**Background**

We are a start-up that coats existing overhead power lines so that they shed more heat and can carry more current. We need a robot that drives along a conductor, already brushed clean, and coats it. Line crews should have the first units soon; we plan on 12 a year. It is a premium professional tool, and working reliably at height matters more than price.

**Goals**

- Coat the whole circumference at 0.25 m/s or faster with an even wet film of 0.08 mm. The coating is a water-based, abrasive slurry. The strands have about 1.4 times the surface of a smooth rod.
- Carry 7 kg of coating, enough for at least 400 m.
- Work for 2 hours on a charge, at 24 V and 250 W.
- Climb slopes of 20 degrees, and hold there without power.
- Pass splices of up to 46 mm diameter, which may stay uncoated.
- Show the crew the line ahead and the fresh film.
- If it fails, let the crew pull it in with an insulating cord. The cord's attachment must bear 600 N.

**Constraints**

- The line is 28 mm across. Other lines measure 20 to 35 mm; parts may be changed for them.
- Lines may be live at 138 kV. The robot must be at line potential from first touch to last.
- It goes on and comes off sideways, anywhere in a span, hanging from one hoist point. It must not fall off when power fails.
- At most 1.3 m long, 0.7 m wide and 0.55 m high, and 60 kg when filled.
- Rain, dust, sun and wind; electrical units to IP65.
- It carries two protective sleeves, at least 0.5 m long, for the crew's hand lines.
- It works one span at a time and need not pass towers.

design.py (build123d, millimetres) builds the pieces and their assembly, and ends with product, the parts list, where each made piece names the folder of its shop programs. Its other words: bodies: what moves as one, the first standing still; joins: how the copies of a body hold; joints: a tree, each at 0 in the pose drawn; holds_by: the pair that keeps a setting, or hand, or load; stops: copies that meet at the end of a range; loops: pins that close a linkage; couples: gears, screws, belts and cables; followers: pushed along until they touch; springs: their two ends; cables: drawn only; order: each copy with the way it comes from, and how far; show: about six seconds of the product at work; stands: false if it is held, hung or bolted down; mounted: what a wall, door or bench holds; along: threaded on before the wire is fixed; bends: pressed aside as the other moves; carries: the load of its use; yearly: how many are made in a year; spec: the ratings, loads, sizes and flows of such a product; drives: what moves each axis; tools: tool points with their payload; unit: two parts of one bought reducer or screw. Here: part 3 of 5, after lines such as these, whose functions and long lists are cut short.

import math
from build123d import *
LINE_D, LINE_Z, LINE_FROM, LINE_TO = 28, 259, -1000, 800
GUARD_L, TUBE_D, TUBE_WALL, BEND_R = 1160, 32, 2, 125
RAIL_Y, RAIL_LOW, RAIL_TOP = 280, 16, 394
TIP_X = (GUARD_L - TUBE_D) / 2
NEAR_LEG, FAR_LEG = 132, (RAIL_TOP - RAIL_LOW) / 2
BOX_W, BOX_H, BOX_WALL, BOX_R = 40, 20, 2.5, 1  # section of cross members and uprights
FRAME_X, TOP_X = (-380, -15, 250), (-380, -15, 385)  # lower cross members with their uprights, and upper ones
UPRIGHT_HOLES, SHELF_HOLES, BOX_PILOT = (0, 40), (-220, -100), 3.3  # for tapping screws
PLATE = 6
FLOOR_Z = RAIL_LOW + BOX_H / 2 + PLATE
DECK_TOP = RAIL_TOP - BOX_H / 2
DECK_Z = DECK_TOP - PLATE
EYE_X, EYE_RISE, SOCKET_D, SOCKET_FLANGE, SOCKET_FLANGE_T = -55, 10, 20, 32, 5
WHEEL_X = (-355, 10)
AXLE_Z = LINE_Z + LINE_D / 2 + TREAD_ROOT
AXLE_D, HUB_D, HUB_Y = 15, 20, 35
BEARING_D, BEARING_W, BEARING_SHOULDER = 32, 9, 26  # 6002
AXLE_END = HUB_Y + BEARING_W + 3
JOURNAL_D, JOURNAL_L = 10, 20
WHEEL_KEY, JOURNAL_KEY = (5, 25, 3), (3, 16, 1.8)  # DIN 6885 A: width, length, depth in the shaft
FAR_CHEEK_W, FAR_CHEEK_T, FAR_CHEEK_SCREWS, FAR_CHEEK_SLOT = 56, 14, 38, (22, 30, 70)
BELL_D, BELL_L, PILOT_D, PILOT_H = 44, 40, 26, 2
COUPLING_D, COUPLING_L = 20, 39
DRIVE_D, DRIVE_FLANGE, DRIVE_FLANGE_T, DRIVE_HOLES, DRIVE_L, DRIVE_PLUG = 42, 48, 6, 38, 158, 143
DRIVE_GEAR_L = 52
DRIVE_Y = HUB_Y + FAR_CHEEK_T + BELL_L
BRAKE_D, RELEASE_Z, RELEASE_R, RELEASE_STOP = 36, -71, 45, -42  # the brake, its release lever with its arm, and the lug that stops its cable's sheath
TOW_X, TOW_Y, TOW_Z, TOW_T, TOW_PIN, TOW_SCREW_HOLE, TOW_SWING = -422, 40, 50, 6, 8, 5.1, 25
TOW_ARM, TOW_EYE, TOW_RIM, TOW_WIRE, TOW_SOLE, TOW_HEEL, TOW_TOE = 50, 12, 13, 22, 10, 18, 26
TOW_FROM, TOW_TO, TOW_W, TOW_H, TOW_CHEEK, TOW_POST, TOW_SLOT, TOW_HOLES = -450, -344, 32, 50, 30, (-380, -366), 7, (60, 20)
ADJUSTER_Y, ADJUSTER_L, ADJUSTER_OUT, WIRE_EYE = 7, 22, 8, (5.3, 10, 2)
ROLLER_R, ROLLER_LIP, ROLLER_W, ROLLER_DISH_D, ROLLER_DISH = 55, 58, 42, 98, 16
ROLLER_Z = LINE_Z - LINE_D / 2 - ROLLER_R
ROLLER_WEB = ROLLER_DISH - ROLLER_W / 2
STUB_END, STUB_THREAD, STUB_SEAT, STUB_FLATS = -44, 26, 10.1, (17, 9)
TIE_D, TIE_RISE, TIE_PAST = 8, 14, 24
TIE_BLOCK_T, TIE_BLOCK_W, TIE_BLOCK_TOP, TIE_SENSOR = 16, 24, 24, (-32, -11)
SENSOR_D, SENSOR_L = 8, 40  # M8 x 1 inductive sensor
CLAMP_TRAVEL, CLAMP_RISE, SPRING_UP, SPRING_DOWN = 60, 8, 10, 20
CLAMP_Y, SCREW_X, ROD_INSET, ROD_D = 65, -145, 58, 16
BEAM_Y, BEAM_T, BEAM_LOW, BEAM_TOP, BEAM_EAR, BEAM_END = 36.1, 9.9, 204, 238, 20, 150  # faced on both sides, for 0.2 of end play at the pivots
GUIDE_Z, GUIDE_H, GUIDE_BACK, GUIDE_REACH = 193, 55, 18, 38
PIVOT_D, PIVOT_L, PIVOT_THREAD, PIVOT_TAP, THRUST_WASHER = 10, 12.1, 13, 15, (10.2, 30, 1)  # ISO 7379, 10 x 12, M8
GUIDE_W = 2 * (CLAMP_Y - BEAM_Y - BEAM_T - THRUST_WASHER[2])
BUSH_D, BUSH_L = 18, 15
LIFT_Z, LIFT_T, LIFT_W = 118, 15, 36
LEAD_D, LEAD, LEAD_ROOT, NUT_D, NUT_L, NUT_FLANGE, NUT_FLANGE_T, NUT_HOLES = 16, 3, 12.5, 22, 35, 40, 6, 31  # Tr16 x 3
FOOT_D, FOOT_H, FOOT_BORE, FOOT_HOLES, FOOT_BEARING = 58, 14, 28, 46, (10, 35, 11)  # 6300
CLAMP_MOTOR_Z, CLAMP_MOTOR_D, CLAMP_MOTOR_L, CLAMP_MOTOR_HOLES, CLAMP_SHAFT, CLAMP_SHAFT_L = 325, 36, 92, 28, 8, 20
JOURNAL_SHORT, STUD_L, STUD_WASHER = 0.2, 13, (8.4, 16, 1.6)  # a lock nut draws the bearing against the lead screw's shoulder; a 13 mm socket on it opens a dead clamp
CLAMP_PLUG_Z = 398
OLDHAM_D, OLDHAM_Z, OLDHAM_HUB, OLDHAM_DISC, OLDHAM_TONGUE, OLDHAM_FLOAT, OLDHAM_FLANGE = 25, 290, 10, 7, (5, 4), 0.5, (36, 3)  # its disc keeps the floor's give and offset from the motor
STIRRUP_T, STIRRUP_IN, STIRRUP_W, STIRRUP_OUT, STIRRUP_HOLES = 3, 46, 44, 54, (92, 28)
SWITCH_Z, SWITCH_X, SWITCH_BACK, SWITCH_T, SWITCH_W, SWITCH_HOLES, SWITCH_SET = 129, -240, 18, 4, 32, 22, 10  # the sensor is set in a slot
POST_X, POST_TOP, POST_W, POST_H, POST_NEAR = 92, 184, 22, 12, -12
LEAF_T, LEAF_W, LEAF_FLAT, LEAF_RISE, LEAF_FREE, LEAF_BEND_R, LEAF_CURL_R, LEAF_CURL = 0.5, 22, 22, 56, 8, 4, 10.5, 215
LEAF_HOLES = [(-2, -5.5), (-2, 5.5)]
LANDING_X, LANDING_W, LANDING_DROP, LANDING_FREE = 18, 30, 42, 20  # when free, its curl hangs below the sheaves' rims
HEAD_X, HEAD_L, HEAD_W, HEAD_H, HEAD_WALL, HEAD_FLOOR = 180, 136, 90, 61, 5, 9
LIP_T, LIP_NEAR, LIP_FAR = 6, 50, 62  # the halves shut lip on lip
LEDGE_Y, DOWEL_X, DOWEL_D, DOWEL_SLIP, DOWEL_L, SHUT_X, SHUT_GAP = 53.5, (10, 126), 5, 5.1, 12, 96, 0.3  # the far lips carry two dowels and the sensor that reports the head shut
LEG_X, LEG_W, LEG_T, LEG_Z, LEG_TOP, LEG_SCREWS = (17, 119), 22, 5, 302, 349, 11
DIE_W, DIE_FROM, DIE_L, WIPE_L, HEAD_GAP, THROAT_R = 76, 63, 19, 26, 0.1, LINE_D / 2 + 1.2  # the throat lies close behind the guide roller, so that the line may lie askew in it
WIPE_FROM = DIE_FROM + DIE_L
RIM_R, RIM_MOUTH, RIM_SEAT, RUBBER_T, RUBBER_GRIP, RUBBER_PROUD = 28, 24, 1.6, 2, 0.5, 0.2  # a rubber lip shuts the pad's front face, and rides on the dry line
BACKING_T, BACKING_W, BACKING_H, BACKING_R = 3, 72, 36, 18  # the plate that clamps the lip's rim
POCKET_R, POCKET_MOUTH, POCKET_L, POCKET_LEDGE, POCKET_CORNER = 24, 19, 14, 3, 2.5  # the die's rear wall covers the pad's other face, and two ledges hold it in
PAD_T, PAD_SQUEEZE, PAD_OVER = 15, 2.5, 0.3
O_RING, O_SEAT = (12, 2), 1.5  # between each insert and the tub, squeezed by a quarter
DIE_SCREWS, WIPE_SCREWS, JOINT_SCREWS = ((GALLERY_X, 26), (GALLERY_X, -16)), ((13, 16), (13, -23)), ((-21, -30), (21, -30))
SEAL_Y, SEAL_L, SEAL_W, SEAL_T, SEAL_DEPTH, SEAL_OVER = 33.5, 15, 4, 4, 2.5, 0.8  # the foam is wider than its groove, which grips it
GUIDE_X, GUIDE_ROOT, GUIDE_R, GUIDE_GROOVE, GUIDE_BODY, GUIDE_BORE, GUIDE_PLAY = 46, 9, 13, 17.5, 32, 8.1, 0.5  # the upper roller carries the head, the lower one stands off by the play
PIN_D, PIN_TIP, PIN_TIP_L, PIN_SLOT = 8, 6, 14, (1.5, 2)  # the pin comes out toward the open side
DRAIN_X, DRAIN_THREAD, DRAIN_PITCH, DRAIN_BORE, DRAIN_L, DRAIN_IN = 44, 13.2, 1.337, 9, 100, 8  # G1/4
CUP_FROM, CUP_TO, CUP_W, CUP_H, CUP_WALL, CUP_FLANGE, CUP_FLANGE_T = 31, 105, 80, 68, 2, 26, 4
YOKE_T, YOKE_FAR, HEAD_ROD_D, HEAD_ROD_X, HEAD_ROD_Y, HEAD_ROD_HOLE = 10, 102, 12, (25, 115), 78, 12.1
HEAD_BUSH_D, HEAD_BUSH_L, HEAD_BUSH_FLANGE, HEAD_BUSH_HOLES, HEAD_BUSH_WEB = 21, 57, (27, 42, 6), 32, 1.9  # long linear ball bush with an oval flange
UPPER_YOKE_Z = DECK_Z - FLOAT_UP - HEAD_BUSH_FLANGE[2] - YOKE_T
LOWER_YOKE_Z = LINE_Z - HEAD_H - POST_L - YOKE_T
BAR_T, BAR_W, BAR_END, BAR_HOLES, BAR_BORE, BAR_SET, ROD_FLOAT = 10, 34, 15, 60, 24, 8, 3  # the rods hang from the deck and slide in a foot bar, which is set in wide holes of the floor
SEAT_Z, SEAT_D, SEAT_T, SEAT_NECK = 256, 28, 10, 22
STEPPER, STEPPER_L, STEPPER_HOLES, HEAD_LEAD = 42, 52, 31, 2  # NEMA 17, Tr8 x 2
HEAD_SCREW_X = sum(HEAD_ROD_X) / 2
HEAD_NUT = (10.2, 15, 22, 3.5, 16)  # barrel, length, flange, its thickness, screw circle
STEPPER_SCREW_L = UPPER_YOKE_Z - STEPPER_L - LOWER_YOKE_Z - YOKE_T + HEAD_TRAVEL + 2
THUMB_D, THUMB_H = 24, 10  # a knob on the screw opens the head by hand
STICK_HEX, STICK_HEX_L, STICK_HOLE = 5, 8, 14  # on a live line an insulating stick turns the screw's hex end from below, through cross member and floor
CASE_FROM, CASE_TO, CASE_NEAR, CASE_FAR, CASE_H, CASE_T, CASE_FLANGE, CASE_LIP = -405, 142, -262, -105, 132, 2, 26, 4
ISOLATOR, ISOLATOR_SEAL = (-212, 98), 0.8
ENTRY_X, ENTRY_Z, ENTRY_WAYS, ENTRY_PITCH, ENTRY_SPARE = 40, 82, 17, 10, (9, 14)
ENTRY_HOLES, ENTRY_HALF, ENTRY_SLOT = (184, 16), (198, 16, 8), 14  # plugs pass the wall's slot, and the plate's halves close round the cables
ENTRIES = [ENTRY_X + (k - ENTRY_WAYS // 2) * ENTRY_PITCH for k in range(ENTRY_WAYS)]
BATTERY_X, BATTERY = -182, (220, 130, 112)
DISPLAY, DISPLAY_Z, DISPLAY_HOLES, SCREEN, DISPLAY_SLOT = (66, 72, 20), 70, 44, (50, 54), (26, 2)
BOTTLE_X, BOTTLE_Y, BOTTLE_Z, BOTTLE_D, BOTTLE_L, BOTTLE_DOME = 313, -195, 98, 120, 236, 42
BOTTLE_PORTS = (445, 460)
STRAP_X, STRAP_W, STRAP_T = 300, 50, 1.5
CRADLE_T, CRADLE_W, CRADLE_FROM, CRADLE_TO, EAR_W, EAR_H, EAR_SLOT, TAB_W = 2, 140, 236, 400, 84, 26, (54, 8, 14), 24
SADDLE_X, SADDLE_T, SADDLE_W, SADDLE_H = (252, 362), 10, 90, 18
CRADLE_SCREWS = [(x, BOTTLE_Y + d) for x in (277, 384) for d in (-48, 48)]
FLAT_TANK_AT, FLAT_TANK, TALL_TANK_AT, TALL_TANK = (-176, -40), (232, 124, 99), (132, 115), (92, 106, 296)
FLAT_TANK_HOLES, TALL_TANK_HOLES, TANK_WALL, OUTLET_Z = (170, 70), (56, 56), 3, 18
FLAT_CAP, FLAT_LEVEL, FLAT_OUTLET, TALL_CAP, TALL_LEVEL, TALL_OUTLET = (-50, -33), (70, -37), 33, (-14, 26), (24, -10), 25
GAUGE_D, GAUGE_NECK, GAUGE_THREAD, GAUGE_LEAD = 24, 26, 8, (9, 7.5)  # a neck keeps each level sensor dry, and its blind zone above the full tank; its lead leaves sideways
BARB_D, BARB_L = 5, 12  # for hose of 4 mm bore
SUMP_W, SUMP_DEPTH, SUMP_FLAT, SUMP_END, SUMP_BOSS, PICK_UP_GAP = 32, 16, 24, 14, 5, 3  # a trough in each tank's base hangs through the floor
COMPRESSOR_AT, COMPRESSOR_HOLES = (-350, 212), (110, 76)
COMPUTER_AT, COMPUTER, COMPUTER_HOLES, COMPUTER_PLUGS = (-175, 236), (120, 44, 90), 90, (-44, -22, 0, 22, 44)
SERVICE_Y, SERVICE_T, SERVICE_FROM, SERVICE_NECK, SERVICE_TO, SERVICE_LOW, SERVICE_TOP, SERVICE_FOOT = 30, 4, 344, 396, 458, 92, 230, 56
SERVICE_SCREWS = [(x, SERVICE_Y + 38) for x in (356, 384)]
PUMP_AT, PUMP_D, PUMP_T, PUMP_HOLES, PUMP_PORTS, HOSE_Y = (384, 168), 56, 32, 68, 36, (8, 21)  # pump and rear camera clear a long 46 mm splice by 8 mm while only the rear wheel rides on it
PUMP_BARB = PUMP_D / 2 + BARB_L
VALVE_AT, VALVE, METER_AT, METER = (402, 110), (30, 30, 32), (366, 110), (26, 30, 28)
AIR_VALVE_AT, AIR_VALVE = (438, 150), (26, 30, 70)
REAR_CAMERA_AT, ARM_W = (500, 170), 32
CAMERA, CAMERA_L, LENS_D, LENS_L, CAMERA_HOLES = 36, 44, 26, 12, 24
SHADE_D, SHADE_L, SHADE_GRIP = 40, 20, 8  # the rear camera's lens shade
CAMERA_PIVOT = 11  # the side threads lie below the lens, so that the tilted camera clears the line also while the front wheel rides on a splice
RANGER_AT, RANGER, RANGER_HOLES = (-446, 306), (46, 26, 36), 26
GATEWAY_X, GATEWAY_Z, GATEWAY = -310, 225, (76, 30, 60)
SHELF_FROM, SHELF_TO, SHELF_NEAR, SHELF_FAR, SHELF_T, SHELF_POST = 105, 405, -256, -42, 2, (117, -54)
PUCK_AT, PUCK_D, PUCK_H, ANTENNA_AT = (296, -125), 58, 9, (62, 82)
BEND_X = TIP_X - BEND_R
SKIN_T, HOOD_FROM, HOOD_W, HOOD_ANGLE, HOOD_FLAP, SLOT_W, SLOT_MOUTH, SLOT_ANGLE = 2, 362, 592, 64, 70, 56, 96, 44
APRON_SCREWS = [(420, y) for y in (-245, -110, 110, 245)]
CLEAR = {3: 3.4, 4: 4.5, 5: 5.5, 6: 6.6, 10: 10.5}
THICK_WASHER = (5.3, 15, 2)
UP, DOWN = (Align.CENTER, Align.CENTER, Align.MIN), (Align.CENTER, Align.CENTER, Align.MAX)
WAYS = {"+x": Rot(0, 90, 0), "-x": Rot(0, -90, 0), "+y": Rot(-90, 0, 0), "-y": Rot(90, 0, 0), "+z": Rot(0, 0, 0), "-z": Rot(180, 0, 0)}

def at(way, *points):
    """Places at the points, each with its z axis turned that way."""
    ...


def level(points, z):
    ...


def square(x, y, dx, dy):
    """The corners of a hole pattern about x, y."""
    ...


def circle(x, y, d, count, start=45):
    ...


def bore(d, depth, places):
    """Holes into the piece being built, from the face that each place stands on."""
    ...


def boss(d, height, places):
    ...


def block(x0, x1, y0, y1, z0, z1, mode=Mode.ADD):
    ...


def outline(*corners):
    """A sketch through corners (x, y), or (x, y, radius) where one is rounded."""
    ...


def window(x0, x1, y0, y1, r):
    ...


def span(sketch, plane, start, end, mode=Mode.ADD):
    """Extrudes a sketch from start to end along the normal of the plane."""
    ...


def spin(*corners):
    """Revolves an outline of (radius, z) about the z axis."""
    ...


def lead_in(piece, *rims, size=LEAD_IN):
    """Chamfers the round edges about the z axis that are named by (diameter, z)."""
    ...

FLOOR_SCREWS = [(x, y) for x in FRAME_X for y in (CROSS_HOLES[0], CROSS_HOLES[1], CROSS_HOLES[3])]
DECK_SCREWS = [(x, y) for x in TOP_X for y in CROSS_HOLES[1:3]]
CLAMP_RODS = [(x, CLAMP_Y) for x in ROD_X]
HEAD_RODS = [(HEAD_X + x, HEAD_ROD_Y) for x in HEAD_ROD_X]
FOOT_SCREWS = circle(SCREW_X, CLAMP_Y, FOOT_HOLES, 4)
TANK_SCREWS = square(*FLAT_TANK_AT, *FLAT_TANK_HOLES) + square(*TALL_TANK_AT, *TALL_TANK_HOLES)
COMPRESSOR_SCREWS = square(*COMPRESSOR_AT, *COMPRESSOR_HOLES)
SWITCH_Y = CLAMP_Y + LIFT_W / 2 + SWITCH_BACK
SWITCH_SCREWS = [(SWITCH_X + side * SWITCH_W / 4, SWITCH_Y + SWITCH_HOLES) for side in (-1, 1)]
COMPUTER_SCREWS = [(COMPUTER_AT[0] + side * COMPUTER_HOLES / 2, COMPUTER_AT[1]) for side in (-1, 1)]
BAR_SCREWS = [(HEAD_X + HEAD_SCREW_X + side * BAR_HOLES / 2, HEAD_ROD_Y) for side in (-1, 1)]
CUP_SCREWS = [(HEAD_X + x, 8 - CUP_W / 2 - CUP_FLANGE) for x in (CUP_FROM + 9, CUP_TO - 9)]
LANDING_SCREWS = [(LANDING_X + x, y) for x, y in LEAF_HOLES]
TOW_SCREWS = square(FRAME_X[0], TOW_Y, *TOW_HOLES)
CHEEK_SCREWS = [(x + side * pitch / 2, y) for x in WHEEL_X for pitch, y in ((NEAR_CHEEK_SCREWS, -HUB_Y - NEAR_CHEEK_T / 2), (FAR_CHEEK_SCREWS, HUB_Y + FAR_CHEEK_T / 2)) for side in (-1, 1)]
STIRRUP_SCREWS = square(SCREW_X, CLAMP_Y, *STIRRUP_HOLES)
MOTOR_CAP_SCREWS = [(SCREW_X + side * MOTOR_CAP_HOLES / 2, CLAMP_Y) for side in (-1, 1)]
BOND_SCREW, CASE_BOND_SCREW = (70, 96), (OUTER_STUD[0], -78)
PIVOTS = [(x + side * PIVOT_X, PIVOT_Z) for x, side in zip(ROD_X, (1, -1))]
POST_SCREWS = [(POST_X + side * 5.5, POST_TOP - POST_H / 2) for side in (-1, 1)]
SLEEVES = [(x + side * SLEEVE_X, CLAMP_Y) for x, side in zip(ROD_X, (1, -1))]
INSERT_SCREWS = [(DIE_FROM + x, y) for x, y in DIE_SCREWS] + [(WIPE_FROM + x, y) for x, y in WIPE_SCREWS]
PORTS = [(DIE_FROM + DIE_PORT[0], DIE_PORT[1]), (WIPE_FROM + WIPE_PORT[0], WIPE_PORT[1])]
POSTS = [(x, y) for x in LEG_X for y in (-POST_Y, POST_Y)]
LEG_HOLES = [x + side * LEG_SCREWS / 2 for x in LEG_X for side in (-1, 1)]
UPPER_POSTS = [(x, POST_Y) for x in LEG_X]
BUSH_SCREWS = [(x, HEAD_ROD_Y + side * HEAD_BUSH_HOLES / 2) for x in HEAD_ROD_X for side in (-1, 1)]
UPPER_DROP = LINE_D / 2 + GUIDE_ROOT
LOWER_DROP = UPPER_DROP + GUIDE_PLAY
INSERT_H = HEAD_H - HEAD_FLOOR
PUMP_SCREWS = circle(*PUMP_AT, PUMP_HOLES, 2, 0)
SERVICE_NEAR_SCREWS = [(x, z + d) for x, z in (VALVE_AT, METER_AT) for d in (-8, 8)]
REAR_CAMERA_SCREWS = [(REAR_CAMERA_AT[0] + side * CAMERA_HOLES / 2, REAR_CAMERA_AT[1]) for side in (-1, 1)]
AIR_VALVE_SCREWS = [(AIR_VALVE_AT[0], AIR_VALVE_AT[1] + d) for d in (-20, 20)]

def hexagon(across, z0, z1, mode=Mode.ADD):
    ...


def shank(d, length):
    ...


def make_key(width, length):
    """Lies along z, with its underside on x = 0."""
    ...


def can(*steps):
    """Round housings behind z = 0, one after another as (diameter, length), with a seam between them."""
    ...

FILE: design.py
def make_drive_gearbox():
    half = DRIVE_FLANGE / 2
    with BuildPart() as gearbox:
        can((DRIVE_D, DRIVE_GEAR_L))
        span(window(-half, half, -half, half, 5), Plane.XY, -DRIVE_FLANGE_T, 0)
        boss(PILOT_D - 0.04, PILOT_H, at("+z", (0, 0, 0)))
        bore(JOURNAL_D + 0.2, 12, at("+z", (0, 0, PILOT_H)))
        bore(CLEAR[4], DRIVE_FLANGE_T, at("+z", *level(square(0, 0, DRIVE_HOLES, DRIVE_HOLES), 0)))
    return gearbox.part


def make_drive_motor():
    """Motor, brake and encoder, behind the gearbox."""
    r = BRAKE_D / 2
    with BuildPart() as motor:
        can((DRIVE_D, 62), (BRAKE_D, 18), (DRIVE_D - 2, DRIVE_L - DRIVE_GEAR_L - 80))
        boss(14, DRIVE_D / 2 + 14, at("-y", (0, 0, DRIVE_GEAR_L - DRIVE_PLUG)))
        block(-5, 5, 0, RELEASE_R + 5, RELEASE_STOP - 5, RELEASE_STOP)
        bore(2.2, 5, at("+z", (0, RELEASE_R, RELEASE_STOP)))
        bore(4.1, 5, at("+x", (r, 0, RELEASE_Z)) + at("-x", (-r, 0, RELEASE_Z)))
    return motor.part


def make_brake_lever():
    """The brake's release yoke, about its trunnions; the brake's own springs return it."""
    inner, outer = BRAKE_D / 2 + 1.5, BRAKE_D / 2 + 4.5
    with BuildPart() as lever:
        with BuildSketch():
            Circle(outer)
            Rectangle(8, RELEASE_R + 5, align=(Align.CENTER, Align.MIN))
            Circle(inner, mode=Mode.SUBTRACT)
            split(bisect_by=Plane.XZ.offset(4), keep=Keep.BOTTOM)
        extrude(amount=3, both=True)
        boss(4, 6, at("-x", (inner + 0.5, 0, 0)) + at("+x", (-inner - 0.5, 0, 0)))
        bore(2.2, 6, at("+z", (0, RELEASE_R, 3)))
    return lever.part


def make_drive_shaft():
    width, length, depth = JOURNAL_KEY
    with BuildPart() as shaft:
        spin((0, -10), (JOURNAL_D / 2, -10), (JOURNAL_D / 2, 20.5), (JOURNAL_D / 2 - 0.5, 21), (0, 21))
        add(Pos(JOURNAL_D / 2 - depth, 0, 12) * make_key(width, length))
    return shaft.part


def make_clamp_motor():
    with BuildPart() as motor:
        can((CLAMP_MOTOR_D, 34), (CLAMP_MOTOR_D - 0.4, 44), (CLAMP_MOTOR_D - 3, CLAMP_MOTOR_L - 78))
        boss(22, 2.5, at("+z", (0, 0, 0)))
        boss(10, 28, at("-y", (0, 0, CLAMP_MOTOR_Z - CLAMP_PLUG_Z)))
        bore(CLAMP_SHAFT + 0.2, 9.5, at("+z", (0, 0, 2.5)))
        bore(3, 7, at("+z", *level(circle(0, 0, CLAMP_MOTOR_HOLES, 4), 0)))
    return motor.part


def make_clamp_shaft():
    with BuildPart() as shaft:
        spin((0, -7), (CLAMP_SHAFT / 2, -7), (CLAMP_SHAFT / 2, CLAMP_SHAFT_L - 0.4), (CLAMP_SHAFT / 2 - 0.4, CLAMP_SHAFT_L), (0, CLAMP_SHAFT_L))
        block(CLAMP_SHAFT / 2 - 1, CLAMP_SHAFT, -5, 5, 5, CLAMP_SHAFT_L, Mode.SUBTRACT)
    return shaft.part


def make_lead_screw():
    """Both journals and the bearing's shoulder lie within the thread's root; the lower end is threaded M8, and the upper one has a flat."""
    d, _, width = FOOT_BEARING
    neck, top = OLDHAM_Z - FLOOR_Z, OLDHAM_Z + OLDHAM_HUB + 2 - FLOOR_Z
    with BuildPart() as screw:
        spin(*shank(8, STUD_L), (4, JOURNAL_SHORT), (d / 2, JOURNAL_SHORT), (d / 2, width), (LEAD_ROOT / 2, width), (LEAD_ROOT / 2, FOOT_H), (LEAD_D / 2, FOOT_H + 2),
             (LEAD_D / 2, neck), (CLAMP_SHAFT / 2, neck), (CLAMP_SHAFT / 2, top - 0.4), (CLAMP_SHAFT / 2 - 0.4, top), (0, top))
        block(CLAMP_SHAFT / 2 - 1, CLAMP_SHAFT, -5, 5, neck + 1, top, Mode.SUBTRACT)
    return screw.part


def make_flange_nut(d, barrel, length, flange, thick, holes, clear):
    """The flange lies below z = 0, the barrel above."""
    with BuildPart() as nut:
        spin((d / 2, -thick), (flange / 2, -thick), (flange / 2, 0), (barrel / 2, 0), (barrel / 2, length - thick), (d / 2, length - thick))
        bore(clear, thick, at("+z", *level(circle(0, 0, holes, 4), 0)))
    return nut.part


def make_stepper():
    half, cut = STEPPER / 2, 4.5
    with BuildPart() as motor:
        block(-half, half, -half, half, -STEPPER_L, 0)
        chamfer(motor.edges().filter_by(Axis.Z), cut)
        boss(22, 2, at("+z", (0, 0, 0)))
        block(-8, 8, -half - 6, 0, -26, -14)  # plug
        bore(8.2, 12, at("+z", (0, 0, 2)))
        bore(3, 8, at("-z", *level(square(0, 0, STEPPER_HOLES, STEPPER_HOLES), -STEPPER_L)))
    return motor.part


def make_stepper_screw():
    """Its knob's knurl is left smooth"""
    with BuildPart() as screw:
        spin((0, -10), (4, -10), (4, STEPPER_SCREW_L - 0.5), (3.5, STEPPER_SCREW_L), (0, STEPPER_SCREW_L))
        boss(THUMB_D, THUMB_H, at("+z", (0, 0, 4)))
        hexagon(STICK_HEX, STEPPER_SCREW_L, STEPPER_SCREW_L + STICK_HEX_L)
    return screw.part


def make_pump():
    """A two-channel peristaltic head in front of z = 0, and its gearmotor behind."""
    ports = [(side * PUMP_PORTS / 2, 0, SERVICE_Y - y) for side in (-1, 1) for y in HOSE_Y]
    with BuildPart() as pump:
        can((36, 36), (35.6, 50))
        boss(10, 6, at("-z", (0, 0, -86)))
        boss(PUMP_D, PUMP_T, at("+z", (0, 0, 0)))
        block(-PUMP_D / 2 + 4, PUMP_D / 2 - 4, -PUMP_D / 2, 0, 0, PUMP_T)
        span(window(-PUMP_HOLES / 2 - 6, PUMP_HOLES / 2 + 6, -7, 7, 5), Plane.XY, 0, 8)
        boss(BARB_D, PUMP_BARB, at("-y", *ports))
        bore(44, PUMP_T - 4, at("+z", (0, 0, PUMP_T)))
        bore(8.2, 14, at("+z", (0, 0, 4)))
        bore(4, 8, at("-z", *level(circle(0, 0, PUMP_HOLES, 2, 0), 0)))
    return pump.part


def make_pump_rotor():
    with BuildPart() as rotor:
        boss(8, PUMP_T + 9, at("+z", (0, 0, -10)))
        boss(30, 2, at("+z", (0, 0, 5), (0, 0, PUMP_T - 4)))
        boss(12, PUMP_T - 6, at("+z", *level(circle(0, 0, 28, 3), 5)))
    return rotor.part


def housing(size, r=3):
    """A rounded box that stands on z = 0."""
    span(window(-size[0] / 2, size[0] / 2, -size[1] / 2, size[1] / 2, r), Plane.XY, 0, size[2])


def make_hose_unit(size):
    """A pinch valve or a clamp-on flow meter: both hoses pass through it along y."""
    width, high, long = size
    with BuildPart() as unit:
        housing((width, long, high))
        boss(10, 8, at("+z", (0, 0, high)))
        bore(6.2, long, at("+y", *((0, long / 2, SERVICE_Y - y) for y in HOSE_Y)))
        bore(4, 5, at("-z", (0, -8, 0), (0, 8, 0)))
    return unit.part


def make_air_valve():
    width, high, long = AIR_VALVE
    with BuildPart() as valve:
        housing((width, long, high))
        boss(10, 8, at("+z", (0, 15, high)) + at("-y", (0, -long / 2, high / 2)) + at("+y", (-6.5, long / 2, high / 2), (6.5, long / 2, high / 2)))
        boss(18, 14, at("+z", (0, -16, high)))  # regulator knob
        bore(4, 8, at("-z", (0, -20, 0), (0, 20, 0)))
    return valve.part


def make_compressor():
    x, y = COMPRESSOR_HOLES
    with BuildPart() as compressor:
        housing((x + 16, y + 14, 4), 6)
        block(-54, 54, -22, 22, 4, 14)
        boss(56, 78, at("+x", (-60, 0, 36)))
        span(window(12, 62, -27, 27, 8), Plane.XY, 4, 82)
        for z in (62, 68, 74):
            span(window(8, 66, -31, 31, 10), Plane.XY, z, z + 2.5)  # cooling fins
        boss(10, 12, at("+x", (60, 0, 22), (60, 0, 50)))
        bore(CLEAR[4], 4, at("+z", *level(square(0, 0, x, y), 4)))
    return compressor.part


def make_bottle():
    """Lies along z, with its neck and valve block at the upper end."""
    r, half = BOTTLE_D / 2, BOTTLE_L / 2 - BOTTLE_DOME
    with BuildPart() as bottle:
        for wall, mode in ((0, Mode.ADD), (3, Mode.SUBTRACT)):
            with BuildSketch(Plane.XZ):
                Rectangle(2 * (r - wall), 2 * half)
                with Locations((0, -half), (0, half)):
                    Ellipse(r - wall, BOTTLE_DOME - wall)
                split(bisect_by=Plane.YZ)
            revolve(axis=Axis.Z, mode=mode)
        boss(26, 9, at("+z", (0, 0, BOTTLE_L / 2 - 2)))
        span(window(-12, 12, -12, 12, 2), Plane.XY, BOTTLE_L / 2 + 7, BOTTLE_L / 2 + 37)
        boss(10, 20, at("+y", *((0, 0, z - BOTTLE_X) for z in BOTTLE_PORTS)))
    return bottle.part

def make_tank(size, holes, cap, gauge, outlet_y):
    """A moulded tank with a vented cap, a neck for the level sensor and four threaded inserts. Its base falls to a sump with a drain, and a tube leads from there to the outlet at its rear foot."""
    x, y, high = size[0] / 2, size[1] / 2, size[2]
    trough = lambda up: outline((SUMP_END - x, up), (-SUMP_FLAT / 2, up - SUMP_DEPTH), (SUMP_FLAT / 2, up - SUMP_DEPTH), (x - SUMP_END, up))
    with BuildLine() as way:
        FilletPolyline((x + BARB_L, outlet_y, OUTLET_Z), (x - 8, outlet_y, OUTLET_Z), (0, 0, OUTLET_Z), (0, 0, TANK_WALL + PICK_UP_GAP - SUMP_DEPTH), radius=8)
    with BuildPart() as tank:
        with BuildPart() as skin:
            block(-x, x, -y, y, 0, high)
            fillet(skin.edges(), 10)
        with BuildPart(mode=Mode.SUBTRACT) as room:
            block(TANK_WALL - x, x - TANK_WALL, TANK_WALL - y, y - TANK_WALL, TANK_WALL, high - TANK_WALL)
            fillet(room.edges(), 10 - TANK_WALL)
        span(trough(0), Plane.XZ, -SUMP_W / 2, SUMP_W / 2)
        span(trough(TANK_WALL), Plane.XZ, TANK_WALL - SUMP_W / 2, SUMP_W / 2 - TANK_WALL, Mode.SUBTRACT)
        boss(20, SUMP_BOSS, at("-z", (0, 0, -SUMP_DEPTH)))
        bore(DRAIN_THREAD, SUMP_BOSS + TANK_WALL, at("-z", (0, 0, -SUMP_DEPTH - SUMP_BOSS)))
        boss(14, 14, at("+z", *level(square(0, 0, *holes), 0)))
        bore(5, 10, at("-z", *level(square(0, 0, *holes), 0)))
        boss(32, 16, at("+z", (*cap, high - 1)))
        boss(GAUGE_D, TANK_WALL + GAUGE_NECK, at("+z", (*gauge, high - TANK_WALL)))
        bore(GAUGE_D - 2 * TANK_WALL, TANK_WALL + GAUGE_NECK - GAUGE_THREAD, at("-z", (*gauge, high - TANK_WALL)))
        bore(12, GAUGE_THREAD, at("+z", (*gauge, high + GAUGE_NECK)))
        for d, mode in ((BARB_D, Mode.ADD), (3, Mode.SUBTRACT)):
            with BuildSketch(Plane.YZ.offset(x + BARB_L)):
                with Locations((outlet_y, OUTLET_Z)):
                    Circle(d / 2)
            sweep(path=way.line, mode=mode)
    return tank.part


def make_level_sensor():
    with BuildPart() as sensor:
        boss(12, 10, at("-z", (0, 0, 0)))
        hexagon(16, 0, 5)
        boss(GAUGE_LEAD[0], 10, at("+z", (0, 0, 0)))
    return sensor.part


def make_proximity_sensor():
    """Its face lies on z = 0."""
    with BuildPart() as sensor:
        Cylinder(SENSOR_D / 2, SENSOR_L, align=UP)
        lead_in(sensor, (SENSOR_D, 0), (SENSOR_D, SENSOR_L))
    return sensor.part


def make_camera():
    """Looks along x; its origin is the middle of its body."""
    half, long = CAMERA / 2, CAMERA_L / 2
    with BuildPart() as camera:
        span(window(-half, half, -half, half, 4), Plane.YZ, -long, long)
        boss(LENS_D, LENS_L, at("+x", (long, 0, 0)))
        bore(LENS_D - 6, 3, at("+x", (long + LENS_L, 0, 0)))
        boss(12, 10, at("-x", (-long, 0, 0)))
        bore(5, 8, at("+y", (0, half, -CAMERA_PIVOT)) + at("-y", (0, -half, -CAMERA_PIVOT)))
        bore(4, 8, at("-z", (-CAMERA_HOLES / 2, 0, -half), (CAMERA_HOLES / 2, 0, -half)))
    return camera.part


def make_lens_shade():
    """Pushed over the lens, whose face lies on z = 0."""
    r, mouth = LENS_D / 2, SHADE_L - SHADE_GRIP
    with BuildPart() as shade:
        spin((r, -SHADE_GRIP), (r + 2, -SHADE_GRIP), (r + 2, -4), (SHADE_D / 2, 2), (SHADE_D / 2, mouth), (SHADE_D / 2 - 1, mouth), (SHADE_D / 2 - 1, 3), (r - 2, 1), (r - 2, 0), (r, 0))
    return shade.part


def make_range_sensor():
    length, high, width = RANGER
    with BuildPart() as sensor:
        housing((length, width, high))
        bore(12, 2, at("-x", (-length / 2, -7, high / 2), (-length / 2, 7, high / 2)))
        boss(10, 8, at("+z", (0, 0, high)))
        bore(4, 8, at("-z", (-RANGER_HOLES / 2, 0, 0), (RANGER_HOLES / 2, 0, 0)))
    return sensor.part


def make_gateway():
    """Its back plate lies on z = 0, and reaches forward to the upright."""
    length, deep, high = GATEWAY
    x = FRAME_X[0] - GATEWAY_X
    with BuildPart() as gateway:
        housing((length, high, deep + 2), 5)
        span(window(x - 12, 0, -high / 2, high / 2, 5), Plane.XY, 0, 2)
        boss(10, 8, at("-y", (-20, -high / 2, 17), (10, -high / 2, 17)) + at("+y", (10, high / 2, 17), (25, high / 2, 17)))
        bore(CLEAR[4], 2, at("+z", *((x, (RAIL_LOW + RAIL_TOP) / 2 + z - GATEWAY_Z, 2) for z in UPRIGHT_HOLES)))
    return gateway.part


def make_puck():
    with BuildPart() as puck:
        spin((0, -10), (5, -10), (5, 0), (PUCK_D / 2, 0), (PUCK_D / 2, PUCK_H, 6), (0, PUCK_H))
    return puck.part


def make_antenna():
    """A short radio antenna on a knuckle, folded across the deck."""
    with BuildPart() as antenna:
        spin((0, -14), (5, -14), (5, 0), (10, 0), (10, 24), (7, 27), (0, 27))
        boss(13, 84, at("+y", (0, 0, 19)))
        with Locations((0, 84, 21)):
            Sphere(9)
    return antenna.part


def make_display():
    width, high, deep = DISPLAY
    with BuildPart() as frame:
        housing(DISPLAY, 7)
        fillet(frame.edges().group_by(Axis.Z)[-1], 2)
        span(window(-SCREEN[0] / 2, SCREEN[0] / 2, -SCREEN[1] / 2 - 1, SCREEN[1] / 2 - 1, 2), Plane.XY, deep - 2, deep, Mode.SUBTRACT)
        boss(11, 10, at("-z", (-16, 0, 0)))
        with BuildSketch(Plane.XY.offset(deep)):
            with Locations((0, high / 2 - 6)):
                SlotOverall(*DISPLAY_SLOT)
        extrude(amount=-1.5, mode=Mode.SUBTRACT)
        bore(3, 8, at("-z", (0, -DISPLAY_HOLES / 2, 0), (0, DISPLAY_HOLES / 2, 0)))
    return frame.part


def make_screen():
    with BuildPart() as screen:
        housing((*SCREEN, 1.5), 2)
    return screen.part


def make_stop_body():
    """The collar seats on the panel at z = 0."""
    with BuildPart() as body:
        spin((0, -13), (11, -13), (11, 0), (14.75, 0), (14.75, 11, 1.2), (9.2, 11), (9.2, 4), (0, 4))
    return body.part


def make_stop_head():
    with BuildPart() as head:
        spin((0, 10), (9, 10), (9, 20), (15, 20, 1.5), (15, 39, 9), (0, 39))
    return head.part


def make_stop_contacts():
    with BuildPart() as contacts:
        span(window(-14.75, 14.75, -14.75, 14.75, 2), Plane.XY, -19, -13)
        for side in (-1, 1):
            block(side * 5 - 4.85, side * 5 + 4.85, -19, 19, -47, -19)
    return contacts.part


def make_isolator():
    """The switch lies behind the wall, its threaded neck and its knob in front."""
    with BuildPart() as switch:
        span(window(-18, 18, -18, 18, 3), Plane.XY, -CASE_T - 30, -CASE_T)
        boss(22, 14, at("+z", (0, 0, -CASE_T)))
    return switch.part


def make_isolator_knob():
    with BuildPart() as knob:
        spin((11, ISOLATOR_SEAL), (21, ISOLATOR_SEAL), (21, 14), (17, 20), (17, 34), (0, 34), (0, 13), (11, 13))
        span(window(-20, 20, -6, 6, 4), Plane.XY, 34, 54)
    return knob.part


def make_unit(size, screws, plugs):
    """A boxed unit with two M4 threads in its base and plugs on its top."""
    with BuildPart() as unit:
        housing(size)
        boss(9, 4, at("+z", *level(plugs, size[2])))
        bore(4, 8, at("-z", *level(screws, 0)))
    return unit.part


def make_battery():
    with BuildPart() as battery:
        housing(BATTERY, 6)
        fillet(battery.edges().group_by(Axis.Z)[-1], 3)
    return battery.part


def make_entry_plate():
    """One half; it parts from the other on y = 0."""
    length, high, thick = ENTRY_HALF
    with BuildPart() as plate:
        span(outline((-length / 2, 0), (length / 2, 0), (length / 2, high, 6), (-length / 2, high, 6)), Plane.XY, -thick / 2, thick / 2)
        bore(5.2, thick, at("+z", *((x - ENTRY_X, 0, thick / 2) for k, x in enumerate(ENTRIES) if k not in ENTRY_SPARE)))
        bore(CLEAR[4], thick, at("+z", *((side * ENTRY_HOLES[0] / 2, ENTRY_HOLES[1] / 2, thick / 2) for side in (-1, 1))))
    return plate.part


# Where each copy stands, in the order in which the robot is put together

PLACES, BODIES = {}, {"line": [], "frame": []}
X, Y, Z = Vector(1, 0, 0), Vector(0, 1, 0), Vector(0, 0, 1)


def fit(piece, places, body="frame"):
    """Lists copies of a piece on a body, and gives their names."""
    known = PLACES.setdefault(piece, [])
    names = [f"{piece}-{len(known) + k + 1}" for k in range(len(places))]
    known += places
    BODIES.setdefault(body, []).extend(names)
    return names


def put(names, way=Z, travel=30):
    return {"put": names, "from": [round(v, 3) for v in way], "travel": travel}


def carry(names, *moves):
    return {"put": names, "path": [list(move) for move in moves]}


def along(piece, places, body="frame", travel=30):
    """Copies that go in along their own z axis, as screws do."""
    return put(fit(piece, places, body), Plane(places[0]).z_dir, travel)


def screws(kind, d, length, places, body="frame"):
    return along(f"{kind} screw M{d}x{length}", places, body, length + 2)


def from_above(kind, d, length, points, z, body="frame"):
    return screws(kind, d, length, at("+z", *level(points, z)), body)


def from_below(kind, d, length, points, z, body="frame"):
    return screws(kind, d, length, at("-z", *level(points, z)), body)


def bearing(size, place, inner, outer, way, travel=15):
    return put(fit(f"Inner ring {size}", [place], inner) + fit(f"Outer ring {size}", [place], outer), way, travel)


def group(name, *steps):
    return {"group": name, "steps": list(steps)}


def wound(names):
    """Hook-and-loop straps, drawn as closed loops without their overlap"""
    return {"put": names, "in_place": "wound"}


FLIP = Rot(180, 0, 0)
TIPS = [(side * TIP_X, -RAIL_Y) for side in (-1, 1)]


def cage():
    return [
        {"put": fit("Far bow", [Pos(0, RAIL_Y, RAIL_LOW) * FLIP])},
        put(fit("Cross member", [Pos(x, 0, RAIL_LOW) * Rot(0, 180, 0) for x in FRAME_X]), -Y),
        put(fit("Near bow", [Pos(0, -RAIL_Y, RAIL_LOW) * FLIP]), -Y),
        put(fit("Upright", at("-y", *((x, RAIL_Y, RAIL_LOW + FAR_LEG) for x in FRAME_X)))),
        put(fit("Far bow", [Pos(0, RAIL_Y, RAIL_TOP)])),
        put(fit("Cross member", [Pos(x, 0, RAIL_TOP) for x in TOP_X]), -Y),
        put(fit("Near bow", [Pos(0, -RAIL_Y, RAIL_TOP)]), -Y),
        along("Tip cap", at("+z", *level(TIPS, RAIL_LOW + NEAR_LEG)), travel=15),
        along("Tip cap", at("-z", *level(TIPS, RAIL_TOP - NEAR_LEG)), travel=15),
        carry(fit("Floor", [Pos(0, 0, FLOOR_Z - PLATE)]), 10 * Z, -1100 * X),
        along("Button screw M5x8", at("-z", *level(FLOOR_SCREWS, FLOOR_Z - PLATE - BOX_WALL)), travel=30),
    ]


def lower_wheel(x, body):
    """Each bearing is pressed by the ring that is tight, so that no force goes through its balls."""
    axis = Pos(x, 0, ROLLER_Z) * WAYS["+y"]
    near = bearing(6002, axis * Pos(0, 0, ROLLER_WEB), "beam", body, -Y, 50)
    far = bearing(6002, axis * Pos(0, 0, ROLLER_W / 2 - BEARING_W), "beam", body, -Y, 70)
    return [
        group(body + " axle", {"put": fit("Stub axle", [axis], "beam")}, far),  # by its inner ring, up to the collar
        group(
            body,
            {"put": fit("Lower wheel", [axis], body)},
            put([f"@{body} axle"], Y, 70),  # by the outer ring, with a sleeve that clears the collar
            near,  # by both rings at once, while a stepped anvil backs the wheel and the collar
            put(fit("Circlip", [axis * Pos(0, 0, ROLLER_WEB - 1)], "beam"), -Y, 45),
        ),
    ]


def tie_block(k):
    x, z = WHEEL_X[k] + TIE_SENSOR[0], ROLLER_Z + TIE_SENSOR[1]
    return group(
        f"tie block {k + 1}",
        {"put": fit("Tie block", at("-y", (WHEEL_X[k], STUB_END, ROLLER_Z)), "beam")},
        along("Proximity sensor", at("-y", (x, ROLLER_WEB - 2, z)), "beam", 45),
        along("Sensor nut", at("+y", (x, STUB_END + TIE_BLOCK_T, z)), "beam"),
    )


GUIDES = ("front guide", "rear guide")


def guide_block(k):
    body, rod = GUIDES[k], CLAMP_RODS[k]
    return group(
        body,
        {"put": fit("Guide block", [Pos(*rod, GUIDE_Z) * Rot(0, 0, 180 * k)], body)},
        along("Wrapped bush", at("+z", (*rod, GUIDE_Z + GUIDE_H - BUSH_L)), body),
        along("Wrapped bush", at("-z", (*rod, GUIDE_Z + BUSH_L)), body),
    )


def pivot(k):
    body, (x, z), face, t = GUIDES[k], PIVOTS[k], CLAMP_Y - GUIDE_W / 2, THRUST_WASHER[2]
    return [
        along("Thrust washer", at("+y", (x, face - t, z)), body),
        put([f"@{body}"], Y),
        along("Thrust washer", at("-y", (x, face - PIVOT_L + t, z)), body),
        along("Shoulder screw", at("-y", (x, face, z)), body),
    ]


def clamp():
    tie_y, foot = STUB_END + TIE_BLOCK_T / 2, Pos(SCREW_X, CLAMP_Y, FLOOR_Z)
    front_spring, rear_spring = at("+z", *level(CLAMP_RODS, LIFT_Z + LIFT_T))
    washer_z, guides = LIFT_Z - SPRING_UP, list(enumerate(GUIDES))
    return [
        group("foot", {"put": fit("Screw foot", [foot])}, bearing(6300, foot, "clamp screw", "frame", -Z)),
        *lower_wheel(WHEEL_X[0], "front lower wheel"),
        *lower_wheel(WHEEL_X[1], "rear lower wheel"),
        tie_block(0),
        tie_block(1),
        guide_block(0),
        guide_block(1),
        group(
            "clamp",
            {"put": fit("Beam", at("-y", (0, BEAM_Y + BEAM_T, 0)), "beam")},
            put(["@front lower wheel"], -Y),
            put(["@rear lower wheel"], -Y),
            along("Washer M10", at("+y", *((x, BEAM_Y + BEAM_T, ROLLER_Z) for x in WHEEL_X)), "beam"),
            along("Lock nut M10", at("+y", *((x, BEAM_Y + BEAM_T + 2, ROLLER_Z) for x in WHEEL_X)), "beam"),
            put(["@tie block 1"], -Y, 50),
            put(["@tie block 2"], -Y, 50),
            put(fit("Tie rod", at("+x", (WHEEL_X[0] - TIE_PAST, tie_y, ROLLER_Z + TIE_RISE)), "beam"), -X, 420),
            from_above("Set", 5, 6, [(x, tie_y) for x in WHEEL_X], ROLLER_Z + TIE_RISE + TIE_D / 2 + 6, "beam"),
            from_below("Set", 5, 10, [(x, tie_y) for x in WHEEL_X], ROLLER_Z - AXLE_D / 2 - 10, "beam"),
            *pivot(0),
            *pivot(1),
            put(fit("Clamp spring", [front_spring], "lift") + fit("Stiff spring", [rear_spring], "lift"), -Z),
            *(put(fit("Stop sleeve", at("+z", (*SLEEVES[k], GUIDE_Z)), body), -Z) for k, body in guides),
            put(fit("Lift bar", [Pos(SCREW_X, CLAMP_Y, LIFT_Z)], "lift"), -Z),
            along("Wrapped bush", at("-z", *level(CLAMP_RODS, LIFT_Z + BUSH_L)), "lift"),
            *(along("Large washer M6", at("-z", (*SLEEVES[k], washer_z)), body) for k, body in guides),
            *(from_below("Cap", 6, 100, [SLEEVES[k]], washer_z - 1.6, body) for k, body in guides),
            put(fit("Lead screw", [foot * Rot(0, 0, 90)], "clamp screw") + fit("Lead nut", [Pos(SCREW_X, CLAMP_Y, LIFT_Z)], "lift"), -Z, 200),
            from_below("Cap", 4, 16, circle(SCREW_X, CLAMP_Y, NUT_HOLES, 4), LIFT_Z - NUT_FLANGE_T, "lift"),
            put(["@foot"], -Z),
            along("Washer M8", [foot * FLIP], "clamp screw"),
            along("Lock nut M8", [foot * FLIP * Pos(0, 0, STUD_WASHER[2])], "clamp screw"),
        ),
        carry(["@clamp"], 20 * Z, -450 * Y),
        from_below("Cap", 4, 16, FOOT_SCREWS, FLOOR_Z - PLATE),
    ]


def drive(x, body):
    axis, shaft = Pos(x, 0, AXLE_Z) * WAYS["+y"], Pos(x, DRIVE_Y, AXLE_Z) * WAYS["-y"]
    seat, motor = HUB_Y + BEARING_W, shaft * Pos(0, 0, -DRIVE_GEAR_L)
    return [
        group(body + " sheave", {"put": fit("Sheave", [axis], body)}, {"put": fit("Tread", [axis], body), "in_place": "poured"}),  # the tread is moulded onto the sheave
        group(body + " near cheek", {"put": fit("Near cheek", [Pos(x, -HUB_Y, AXLE_Z) * Rot(0, 0, 180) * WAYS["-y"]])}, bearing(6002, axis * Pos(0, 0, -seat), body, "frame", Y)),
        group(body + " far cheek", {"put": fit("Far cheek", at("-y", (x, HUB_Y, AXLE_Z)))}, bearing(6002, axis * Pos(0, 0, HUB_Y), body, "frame", -Y)),
        group(
            body,
            {"put": fit("Drive axle", [axis], body)},
            put(fit("Wheel key", [axis * Pos(AXLE_D / 2 - WHEEL_KEY[2], 0, 0)], body), X, 10),
            put([f"@{body} sheave"], -Y, 90),
            put([f"@{body} near cheek"], -Y),
            put([f"@{body} far cheek"], Y, 40),
            put(fit("Circlip", [axis * Pos(0, 0, -seat - 1)], body), -Y, 10),
            put(fit("Circlip", [axis * Pos(0, 0, seat)], body), Y),
            put(fit("Journal key", [axis * Pos(JOURNAL_D / 2 - JOURNAL_KEY[2], 0, AXLE_END + JOURNAL_L / 2)], body), X, 5),
            along("Drive coupling", [axis * Pos(0, 0, AXLE_END)], body),
            screws("Set", 4, 5, at("-x", (x - COUPLING_D / 2, AXLE_END + JOURNAL_L / 2, AXLE_Z)), body),
            along("Motor bell", [axis * Pos(0, 0, HUB_Y + FAR_CHEEK_T)], travel=45),
            put(fit("Drive gearbox", [shaft]) + fit("Drive motor", [motor]) + fit("Brake lever", [motor * Pos(0, 0, RELEASE_Z)], body.replace("wheel", "brake")) + fit("Drive shaft", [shaft], body), Y),
            screws("Cap", 4, 55, at("+y", *((u, DRIVE_Y + DRIVE_FLANGE_T, v) for u, v in square(x, AXLE_Z, DRIVE_HOLES, DRIVE_HOLES)))),
        ),
    ]


def deck():
    motor, disc_z = Pos(SCREW_X, CLAMP_Y, CLAMP_MOTOR_Z), OLDHAM_Z + OLDHAM_HUB + OLDHAM_FLOAT
    top = disc_z + OLDHAM_DISC + OLDHAM_FLOAT + OLDHAM_HUB
    grub = lambda z: screws("Set", 5, 10, at("+y", (SCREW_X, CLAMP_Y + CLAMP_SHAFT / 2 + 9, z)), "clamp screw")
    return [
        *drive(WHEEL_X[0], "front wheel"),
        *drive(WHEEL_X[1], "rear wheel"),
        group(
            "deck",
            {"put": fit("Deck", [Pos(0, 0, DECK_Z)])},
            put(fit("Landing leaf", [Pos(LANDING_X, 0, DECK_Z) * FLIP]), -Z),
            from_below("Button", 4, 6, LANDING_SCREWS, DECK_Z - LEAF_T),
            put(["@front wheel"], -Z),
            put(["@rear wheel"], -Z),
            from_above("Countersunk", 6, 20, CHEEK_SCREWS, DECK_TOP),
        ),
        carry(["@deck"], -7 * Z, 58 * X, -3 * Z, -600 * Y),
        along("Button screw M5x8", at("+z", *level(DECK_SCREWS, DECK_TOP + BOX_WALL)), travel=30),
        along("Spacer", at("+z", (*SHELF_POST, DECK_TOP))),
        put(fit("Antenna shelf", [Pos(TOP_X[2], 0, DECK_TOP + BOX_H)])),
        along("Large washer M5", at("+z", (*SHELF_POST, DECK_TOP + BOX_H + SHELF_T))),
        from_above("Button", 5, 30, [SHELF_POST], DECK_TOP + BOX_H + SHELF_T + THICK_WASHER[2]),
        along("Tapping screw 4.2x13", at("+z", *((TOP_X[2], y, DECK_TOP + BOX_H + SHELF_T) for y in SHELF_HOLES)), travel=15),
        put(fit("End collar", at("+z", *level(CLAMP_RODS, FLOOR_Z))), Y, 250),
        along("Clamp rod", at("+z", *level(CLAMP_RODS, FLOOR_Z)), travel=360),
        from_below("Countersunk", 6, 20, CLAMP_RODS, FLOOR_Z - PLATE),
        along("Rod washer", at("+z", *level(CLAMP_RODS, DECK_TOP))),
        from_above("Button", 6, 16, CLAMP_RODS, DECK_TOP + 2),
        along("Clamp coupling", at("+z", (SCREW_X, CLAMP_Y, OLDHAM_Z)), "clamp screw", 120),
        grub(OLDHAM_Z + OLDHAM_HUB - 4),
        along("Coupling disc", at("+z", (SCREW_X, CLAMP_Y, disc_z)), "clamp screw", 120),
        group(
            "clamp drive",
            {"put": fit("Stirrup", [motor])},
            put(fit("Clamp motor", [motor * FLIP]) + fit("Clamp shaft", [motor * Rot(0, 0, 90) * FLIP], "clamp screw"), Z, 90),
            from_below("Cap", 3, 8, circle(SCREW_X, CLAMP_Y, CLAMP_MOTOR_HOLES, 4), CLAMP_MOTOR_Z - STIRRUP_T),
            put(fit("Motor hub", [Pos(SCREW_X, CLAMP_Y, top) * Rot(0, 180, 0)], "clamp screw"), -Z),
            grub(top - OLDHAM_HUB + 4),
        ),
        put(["@clamp drive"], Z, 100),
        from_above("Button", 4, 8, STIRRUP_SCREWS, DECK_TOP + STIRRUP_T),
        put(fit("Motor cap", [Pos(SCREW_X, CLAMP_Y, DECK_TOP + STIRRUP_T)]), Z, 40),
        from_above("Cap", 4, 12, MOTOR_CAP_SCREWS, DECK_TOP + STIRRUP_T + 4),
        carry(fit("Eye socket", [Pos(EYE_X, 0, DECK_Z)]), -35 * Z, -350 * Y),
        along("Lifting eye", at("+z", (EYE_X, 0, DECK_TOP + EYE_RISE))),
        group(
            "contact",
            {"put": fit("Contact post", [Pos(POST_X, 0, POST_TOP)], "beam")},
            put(fit("Contact leaf", [Pos(POST_X, 0, POST_TOP)], "beam")),
            from_above("Button", 4, 10, [(POST_X + x, y) for x, y in LEAF_HOLES], POST_TOP + LEAF_T, "beam"),
        ),
        put(["@contact"], -Y, 80),
        screws("Cap", 4, 20, at("+y", *((x, BEAM_Y + BEAM_T, z) for x, z in POST_SCREWS)), "beam"),
    ]


def half(name, place, body, drop, *last):
    """The steps for one half of the head with its inserts; place is the middle of its front edge, on the split."""
    inward = Plane(place).z_dir
    roller = Pos((place * Pos(GUIDE_X, 0, -drop)).position) * WAYS["+y"]
    coat, air = (place * p for p in at("-z", *level(PORTS, -HEAD_H)))
    under = lambda points, z: [place * p for p in at("-z", *level(points, z))]
    inserts = group(
        body + " inserts",
        {"put": fit("Die half", [place * Pos(DIE_FROM, 0, 0)], body)},
        put(fit("Pad", [place * Pos(DIE_FROM + RIM_SEAT + (POCKET_L - PAD_T) / 2, 0, 0)], body), -X),
        put(fit("Die lip", [place * Pos(DIE_FROM + RIM_SEAT - RUBBER_T, 0, 0)], body), -X),
        put(fit("Lip plate", [place * Pos(DIE_FROM - BACKING_T, 0, 0)], body), -X),
        put(fit("Wipe half", [place * Pos(WIPE_FROM, 0, 0)], body), X),
        screws("Cap", 4, 50, [place * p for p in at("+x", *((WIPE_FROM + WIPE_L, y, z) for y, z in JOINT_SCREWS))], body),
        along("O-ring", under(PORTS, O_SEAT / 2 - INSERT_H), body, 10),
    )
    return inserts, group(
        body,
        {"put": fit(name, [place], body)},
        put([f"@{body} inserts"], inward, 60),
        screws("Cap", 4, 20, under(INSERT_SCREWS, -HEAD_H), body),
        put(fit("Die seal", [place * Pos(DIE_FROM + DIE_L / 2, SEAL_Y, -HEAD_GAP - SEAL_DEPTH)], body), inward, 10),
        put(fit("Guide roller", [roller], body.replace("half", "guide")), inward, 40),
        put(fit("Roller pin", [roller * Pos(0, 0, -HEAD_W / 2)], body), -Y, HEAD_W + PIN_TIP_L),
        along("Lock nut M6", [roller * Pos(0, 0, HEAD_W / 2)], body),
        along("Elbow", [coat * Rot(0, 0, 90 if inward.Z < 0 else 0), air], body),
        *last,
    )


def head():
    split, upper, lower = Pos(HEAD_X, 0, LINE_Z), "upper half", "lower half"
    screw, top, face = (HEAD_X + HEAD_SCREW_X, HEAD_ROD_Y), UPPER_YOKE_Z + YOKE_T, -HEAD_W / 2
    stepper, nut_z = Pos(*screw, UPPER_YOKE_Z - STEPPER_L) * FLIP, LOWER_YOKE_Z + YOKE_T + HEAD_NUT[3]
    leg_screws = lambda z: screws("Button", 4, 14, at("-y", *((HEAD_X + x, face - LEG_T, z) for x in LEG_HOLES)), upper)
    posts, upper_posts, bush_screws = ([(HEAD_X + x, y) for x, y in points] for points in (POSTS, UPPER_POSTS, BUSH_SCREWS))
    return [
        *half("Upper half", split * FLIP, upper, UPPER_DROP,
              along("Head sensor", at("+z", (HEAD_X + SHUT_X, LEDGE_Y, LINE_Z + SHUT_GAP)), upper),
              along("Sensor nut", at("+z", (HEAD_X + SHUT_X, LEDGE_Y, LINE_Z + LIP_T)), upper, 45)),
        *half("Lower half", split, lower, LOWER_DROP,
              along("Dowel", at("+z", *((HEAD_X + x, LEDGE_Y, LINE_Z - LIP_T) for x in DOWEL_X)), lower),
              along("Drain pipe", at("-z", (HEAD_X + DRAIN_X, 0, LINE_Z - HEAD_H + DRAIN_IN)), lower)),
        group(
            "lower carrier",
            {"put": fit("Lower yoke", [Pos(HEAD_X, 0, LOWER_YOKE_Z)], lower)},
            along("Head bush", at("-z", *level(HEAD_RODS, LOWER_YOKE_Z)), lower, 60),
            from_below("Cap", 4, 10, bush_screws, LOWER_YOKE_Z - HEAD_BUSH_WEB, lower),
            along("Head nut", at("+z", (*screw, nut_z)), lower),
            from_above("Cap", 3, 12, circle(*screw, HEAD_NUT[4], 4), nut_z, lower),
            along("Head post", at("+z", *level(posts, LOWER_YOKE_Z + YOKE_T)), lower),
            put(["@lower half"], Z, 60),
            from_below("Cap", 5, 80, posts, LOWER_YOKE_Z, lower),
        ),
        group(
            "head",
            {"put": fit("Upper yoke", [Pos(HEAD_X, 0, UPPER_YOKE_Z)], upper)},
            along("Head bush", at("+z", *level(HEAD_RODS, top)), upper, 60),
            from_above("Cap", 4, 10, bush_screws, top + HEAD_BUSH_WEB, upper),
            along("Head leg", at("-y", *((HEAD_X + x, face, LEG_Z) for x in LEG_X)), upper),
            leg_screws(top - YOKE_T / 2),
            along("Upper post", at("-z", *level(upper_posts, UPPER_YOKE_Z)), upper),
            put(["@upper half"], -Z, 60),
            from_above("Countersunk", 5, 35, upper_posts, top, upper),
            leg_screws(LINE_Z + HEAD_H - HEAD_FLOOR / 2),
            put(fit("Head rod", at("+z", *level(HEAD_RODS, FLOOR_Z + ROD_FLOAT))), -Z, 130),
            put(fit("Head spring", at("+z", *level(HEAD_RODS, SEAT_Z + SEAT_T))), -Z, 320),
            put(fit("Spring seat", at("+z", *level(HEAD_RODS, SEAT_Z))), -Z, 300),
            screws("Set", 5, 6, at("+y", *((x, y + HEAD_ROD_D / 2 + 6, SEAT_Z + SEAT_T / 2) for x, y in HEAD_RODS))),
            put(fit("Head motor", [stepper], upper) + fit("Head screw", [stepper], "head screw"), Y, 60),
            from_above("Countersunk", 3, 16, square(*screw, STEPPER_HOLES, STEPPER_HOLES), top, upper),
            put(["@lower carrier"], -Z, 240),
            put(fit("Head stop", at("+z", *level(HEAD_RODS, FLOOR_Z + BAR_T))), -Z),
            put(fit("Foot bar", [Pos(*screw, FLOOR_Z)]), -Z),
        ),
        put(["@head"], -Y, 420),
        from_above("Countersunk", 6, 20, HEAD_RODS, DECK_TOP),
        along("Large washer M5", at("-z", *level(BAR_SCREWS, FLOOR_Z - PLATE))),
        from_below("Cap", 5, 16, BAR_SCREWS, FLOOR_Z - PLATE - THICK_WASHER[2]),
        carry(fit("Drip cup", [Pos(HEAD_X, 0, FLOOR_Z)]), 2 * Z, -350 * Y),
        from_above("Button", 4, 10, CUP_SCREWS, FLOOR_Z + CUP_FLANGE_T),
    ]


def switch():
    x, y = SWITCH_X, SWITCH_Y
    return [
        group(
            "switch",
            {"put": fit("Switch bracket", [Pos(x, y, FLOOR_Z)])},
            along("Proximity sensor", at("+y", (x, y - SWITCH_BACK + 2, SWITCH_Z))),
            along("Sensor nut", at("-y", (x, y, SWITCH_Z))),
            along("Sensor nut", at("+y", (x, y + SWITCH_T, SWITCH_Z))),
        ),
        put(["@switch"], Y, 40),
    ]

def tow():
    lever, z = Pos(TOW_X, TOW_Y, TOW_Z) * WAYS["-y"], TOW_Z + TOW_WIRE
    beside = lambda way, out: at(way, (TOW_X, TOW_Y + out * (1 if way == "+y" else -1), z))
    on_post = lambda out: at("+x", *((TOW_POST[1] + out, TOW_Y + side * ADJUSTER_Y, z) for side in (-1, 1)))
    return [
        group(
            "tow",
            {"put": fit("Tow block", [Pos(TOW_X, TOW_Y, FLOOR_Z)])},
            put(fit("Tow lever", [lever], "tow lever")),
            along("Tow pin", [lever * Pos(0, 0, -TOW_W / 2)], travel=40),
            *(along("Wire eye", beside(way, TOW_T / 2), "tow lever") for way in ("-y", "+y")),
            screws("Cap", 5, 20, beside("-y", TOW_T / 2 + WIRE_EYE[2]), "tow lever"),
            along("Lock nut M5", beside("+y", TOW_T / 2 + WIRE_EYE[2]), "tow lever"),
            along("Thin nut M6", on_post(0)),
            along("Cable adjuster", on_post(ADJUSTER_OUT)),
        ),
        put(["@tow"], -X, 120),
        from_below("Button", 6, 16, TOW_SCREWS, FLOOR_Z - PLATE),
    ]


def supplies():
    near = lambda point: at("-y", (point[0], SERVICE_Y, point[1]))
    behind = lambda points: at("+y", *((x, SERVICE_Y + SERVICE_T, z) for x, z in points))
    flat, tall, sump = Pos(*FLAT_TANK_AT, FLOOR_Z), Pos(*TALL_TANK_AT, FLOOR_Z), SUMP_DEPTH + SUMP_BOSS
    rear_camera = Pos(REAR_CAMERA_AT[0], SERVICE_Y - CAMERA / 2, REAR_CAMERA_AT[1]) * WAYS["-y"]
    return [
        *switch(),
        from_above("Button", 4, 10, SWITCH_SCREWS, FLOOR_Z + SWITCH_T),
        group("flat tank", {"put": fit("Flat tank", [flat])}, along("Level sensor", [flat * Pos(*FLAT_LEVEL, FLAT_TANK[2] + GAUGE_NECK)])),
        carry(["@flat tank"], (sump + 2) * Z, -350 * Y),
        from_above("Button", 4, 6, [BOND_SCREW, CASE_BOND_SCREW], FLOOR_Z),
        carry(fit("Tall tank", [tall]), (sump + 2) * Z, 220 * Y),
        carry(fit("Level sensor", [tall * Pos(*TALL_LEVEL, TALL_TANK[2] + GAUGE_NECK)]), 12 * Z, 220 * Y),
        from_below("Button", 5, 14, TANK_SCREWS, FLOOR_Z - PLATE),
        along("Drain plug", at("-z", *level((FLAT_TANK_AT, TALL_TANK_AT), FLOOR_Z - sump))),
        put(fit("Compressor", [Pos(*COMPRESSOR_AT, FLOOR_Z)]), Z, 100),
        from_above("Button", 4, 10, COMPRESSOR_SCREWS, FLOOR_Z + 4),
        put(fit("Computer", [Pos(*COMPUTER_AT, FLOOR_Z)]), Z, 100),
        from_below("Button", 4, 12, COMPUTER_SCREWS, FLOOR_Z - PLATE),
        put(fit("Apron", [Pos(BEND_X, 0, RAIL_LOW + BEND_R)]), (Z - X).normalized(), 20),
        from_above("Button", 4, 8, APRON_SCREWS, FLOOR_Z + SKIN_T),
        put(fit("Service plate", [Pos(SERVICE_FROM, SERVICE_Y, FLOOR_Z)]), Z, 20),
        from_above("Button", 5, 10, SERVICE_SCREWS, FLOOR_Z + SERVICE_T),
        put(fit("Pump", near(PUMP_AT)) + fit("Pump rotor", near(PUMP_AT), "pump rotor"), -Y, 100),
        screws("Cap", 4, 12, behind(PUMP_SCREWS)),
        put(fit("Coating valve", near(VALVE_AT)) + fit("Flow meter", near(METER_AT)), -Y),
        screws("Button", 4, 8, behind(SERVICE_NEAR_SCREWS)),
        put(fit("Camera", [rear_camera]), -Y),
        screws("Button", 4, 10, behind(REAR_CAMERA_SCREWS)),
        along("Lens shade", [rear_camera * Pos(CAMERA_L / 2 + LENS_L, 0, 0) * WAYS["+x"]], travel=15),
        put(fit("Air valve", [behind([AIR_VALVE_AT])[0] * Rot(0, 0, 180)]), Y),
        screws("Button", 4, 10, at("-y", *((x, SERVICE_Y, z) for x, z in AIR_VALVE_SCREWS))),
        put(fit("Cradle", [Pos(STRAP_X, BOTTLE_Y, FLOOR_Z)])),
        from_above("Button", 4, 8, CRADLE_SCREWS, FLOOR_Z + CRADLE_T),
        put(fit("Saddle", [Pos(x - SADDLE_T / 2, BOTTLE_Y, FLOOR_Z + CRADLE_T) * Rot(0, 0, 90) * WAYS["-y"] for x in SADDLE_X])),
        put(fit("Air bottle", at("+x", (BOTTLE_X, BOTTLE_Y, BOTTLE_Z))), Z, 60),
        wound(fit("Bottle strap", [Pos(STRAP_X, BOTTLE_Y, BOTTLE_Z) * Rot(0, 0, 90) * WAYS["-y"]])),
    ]
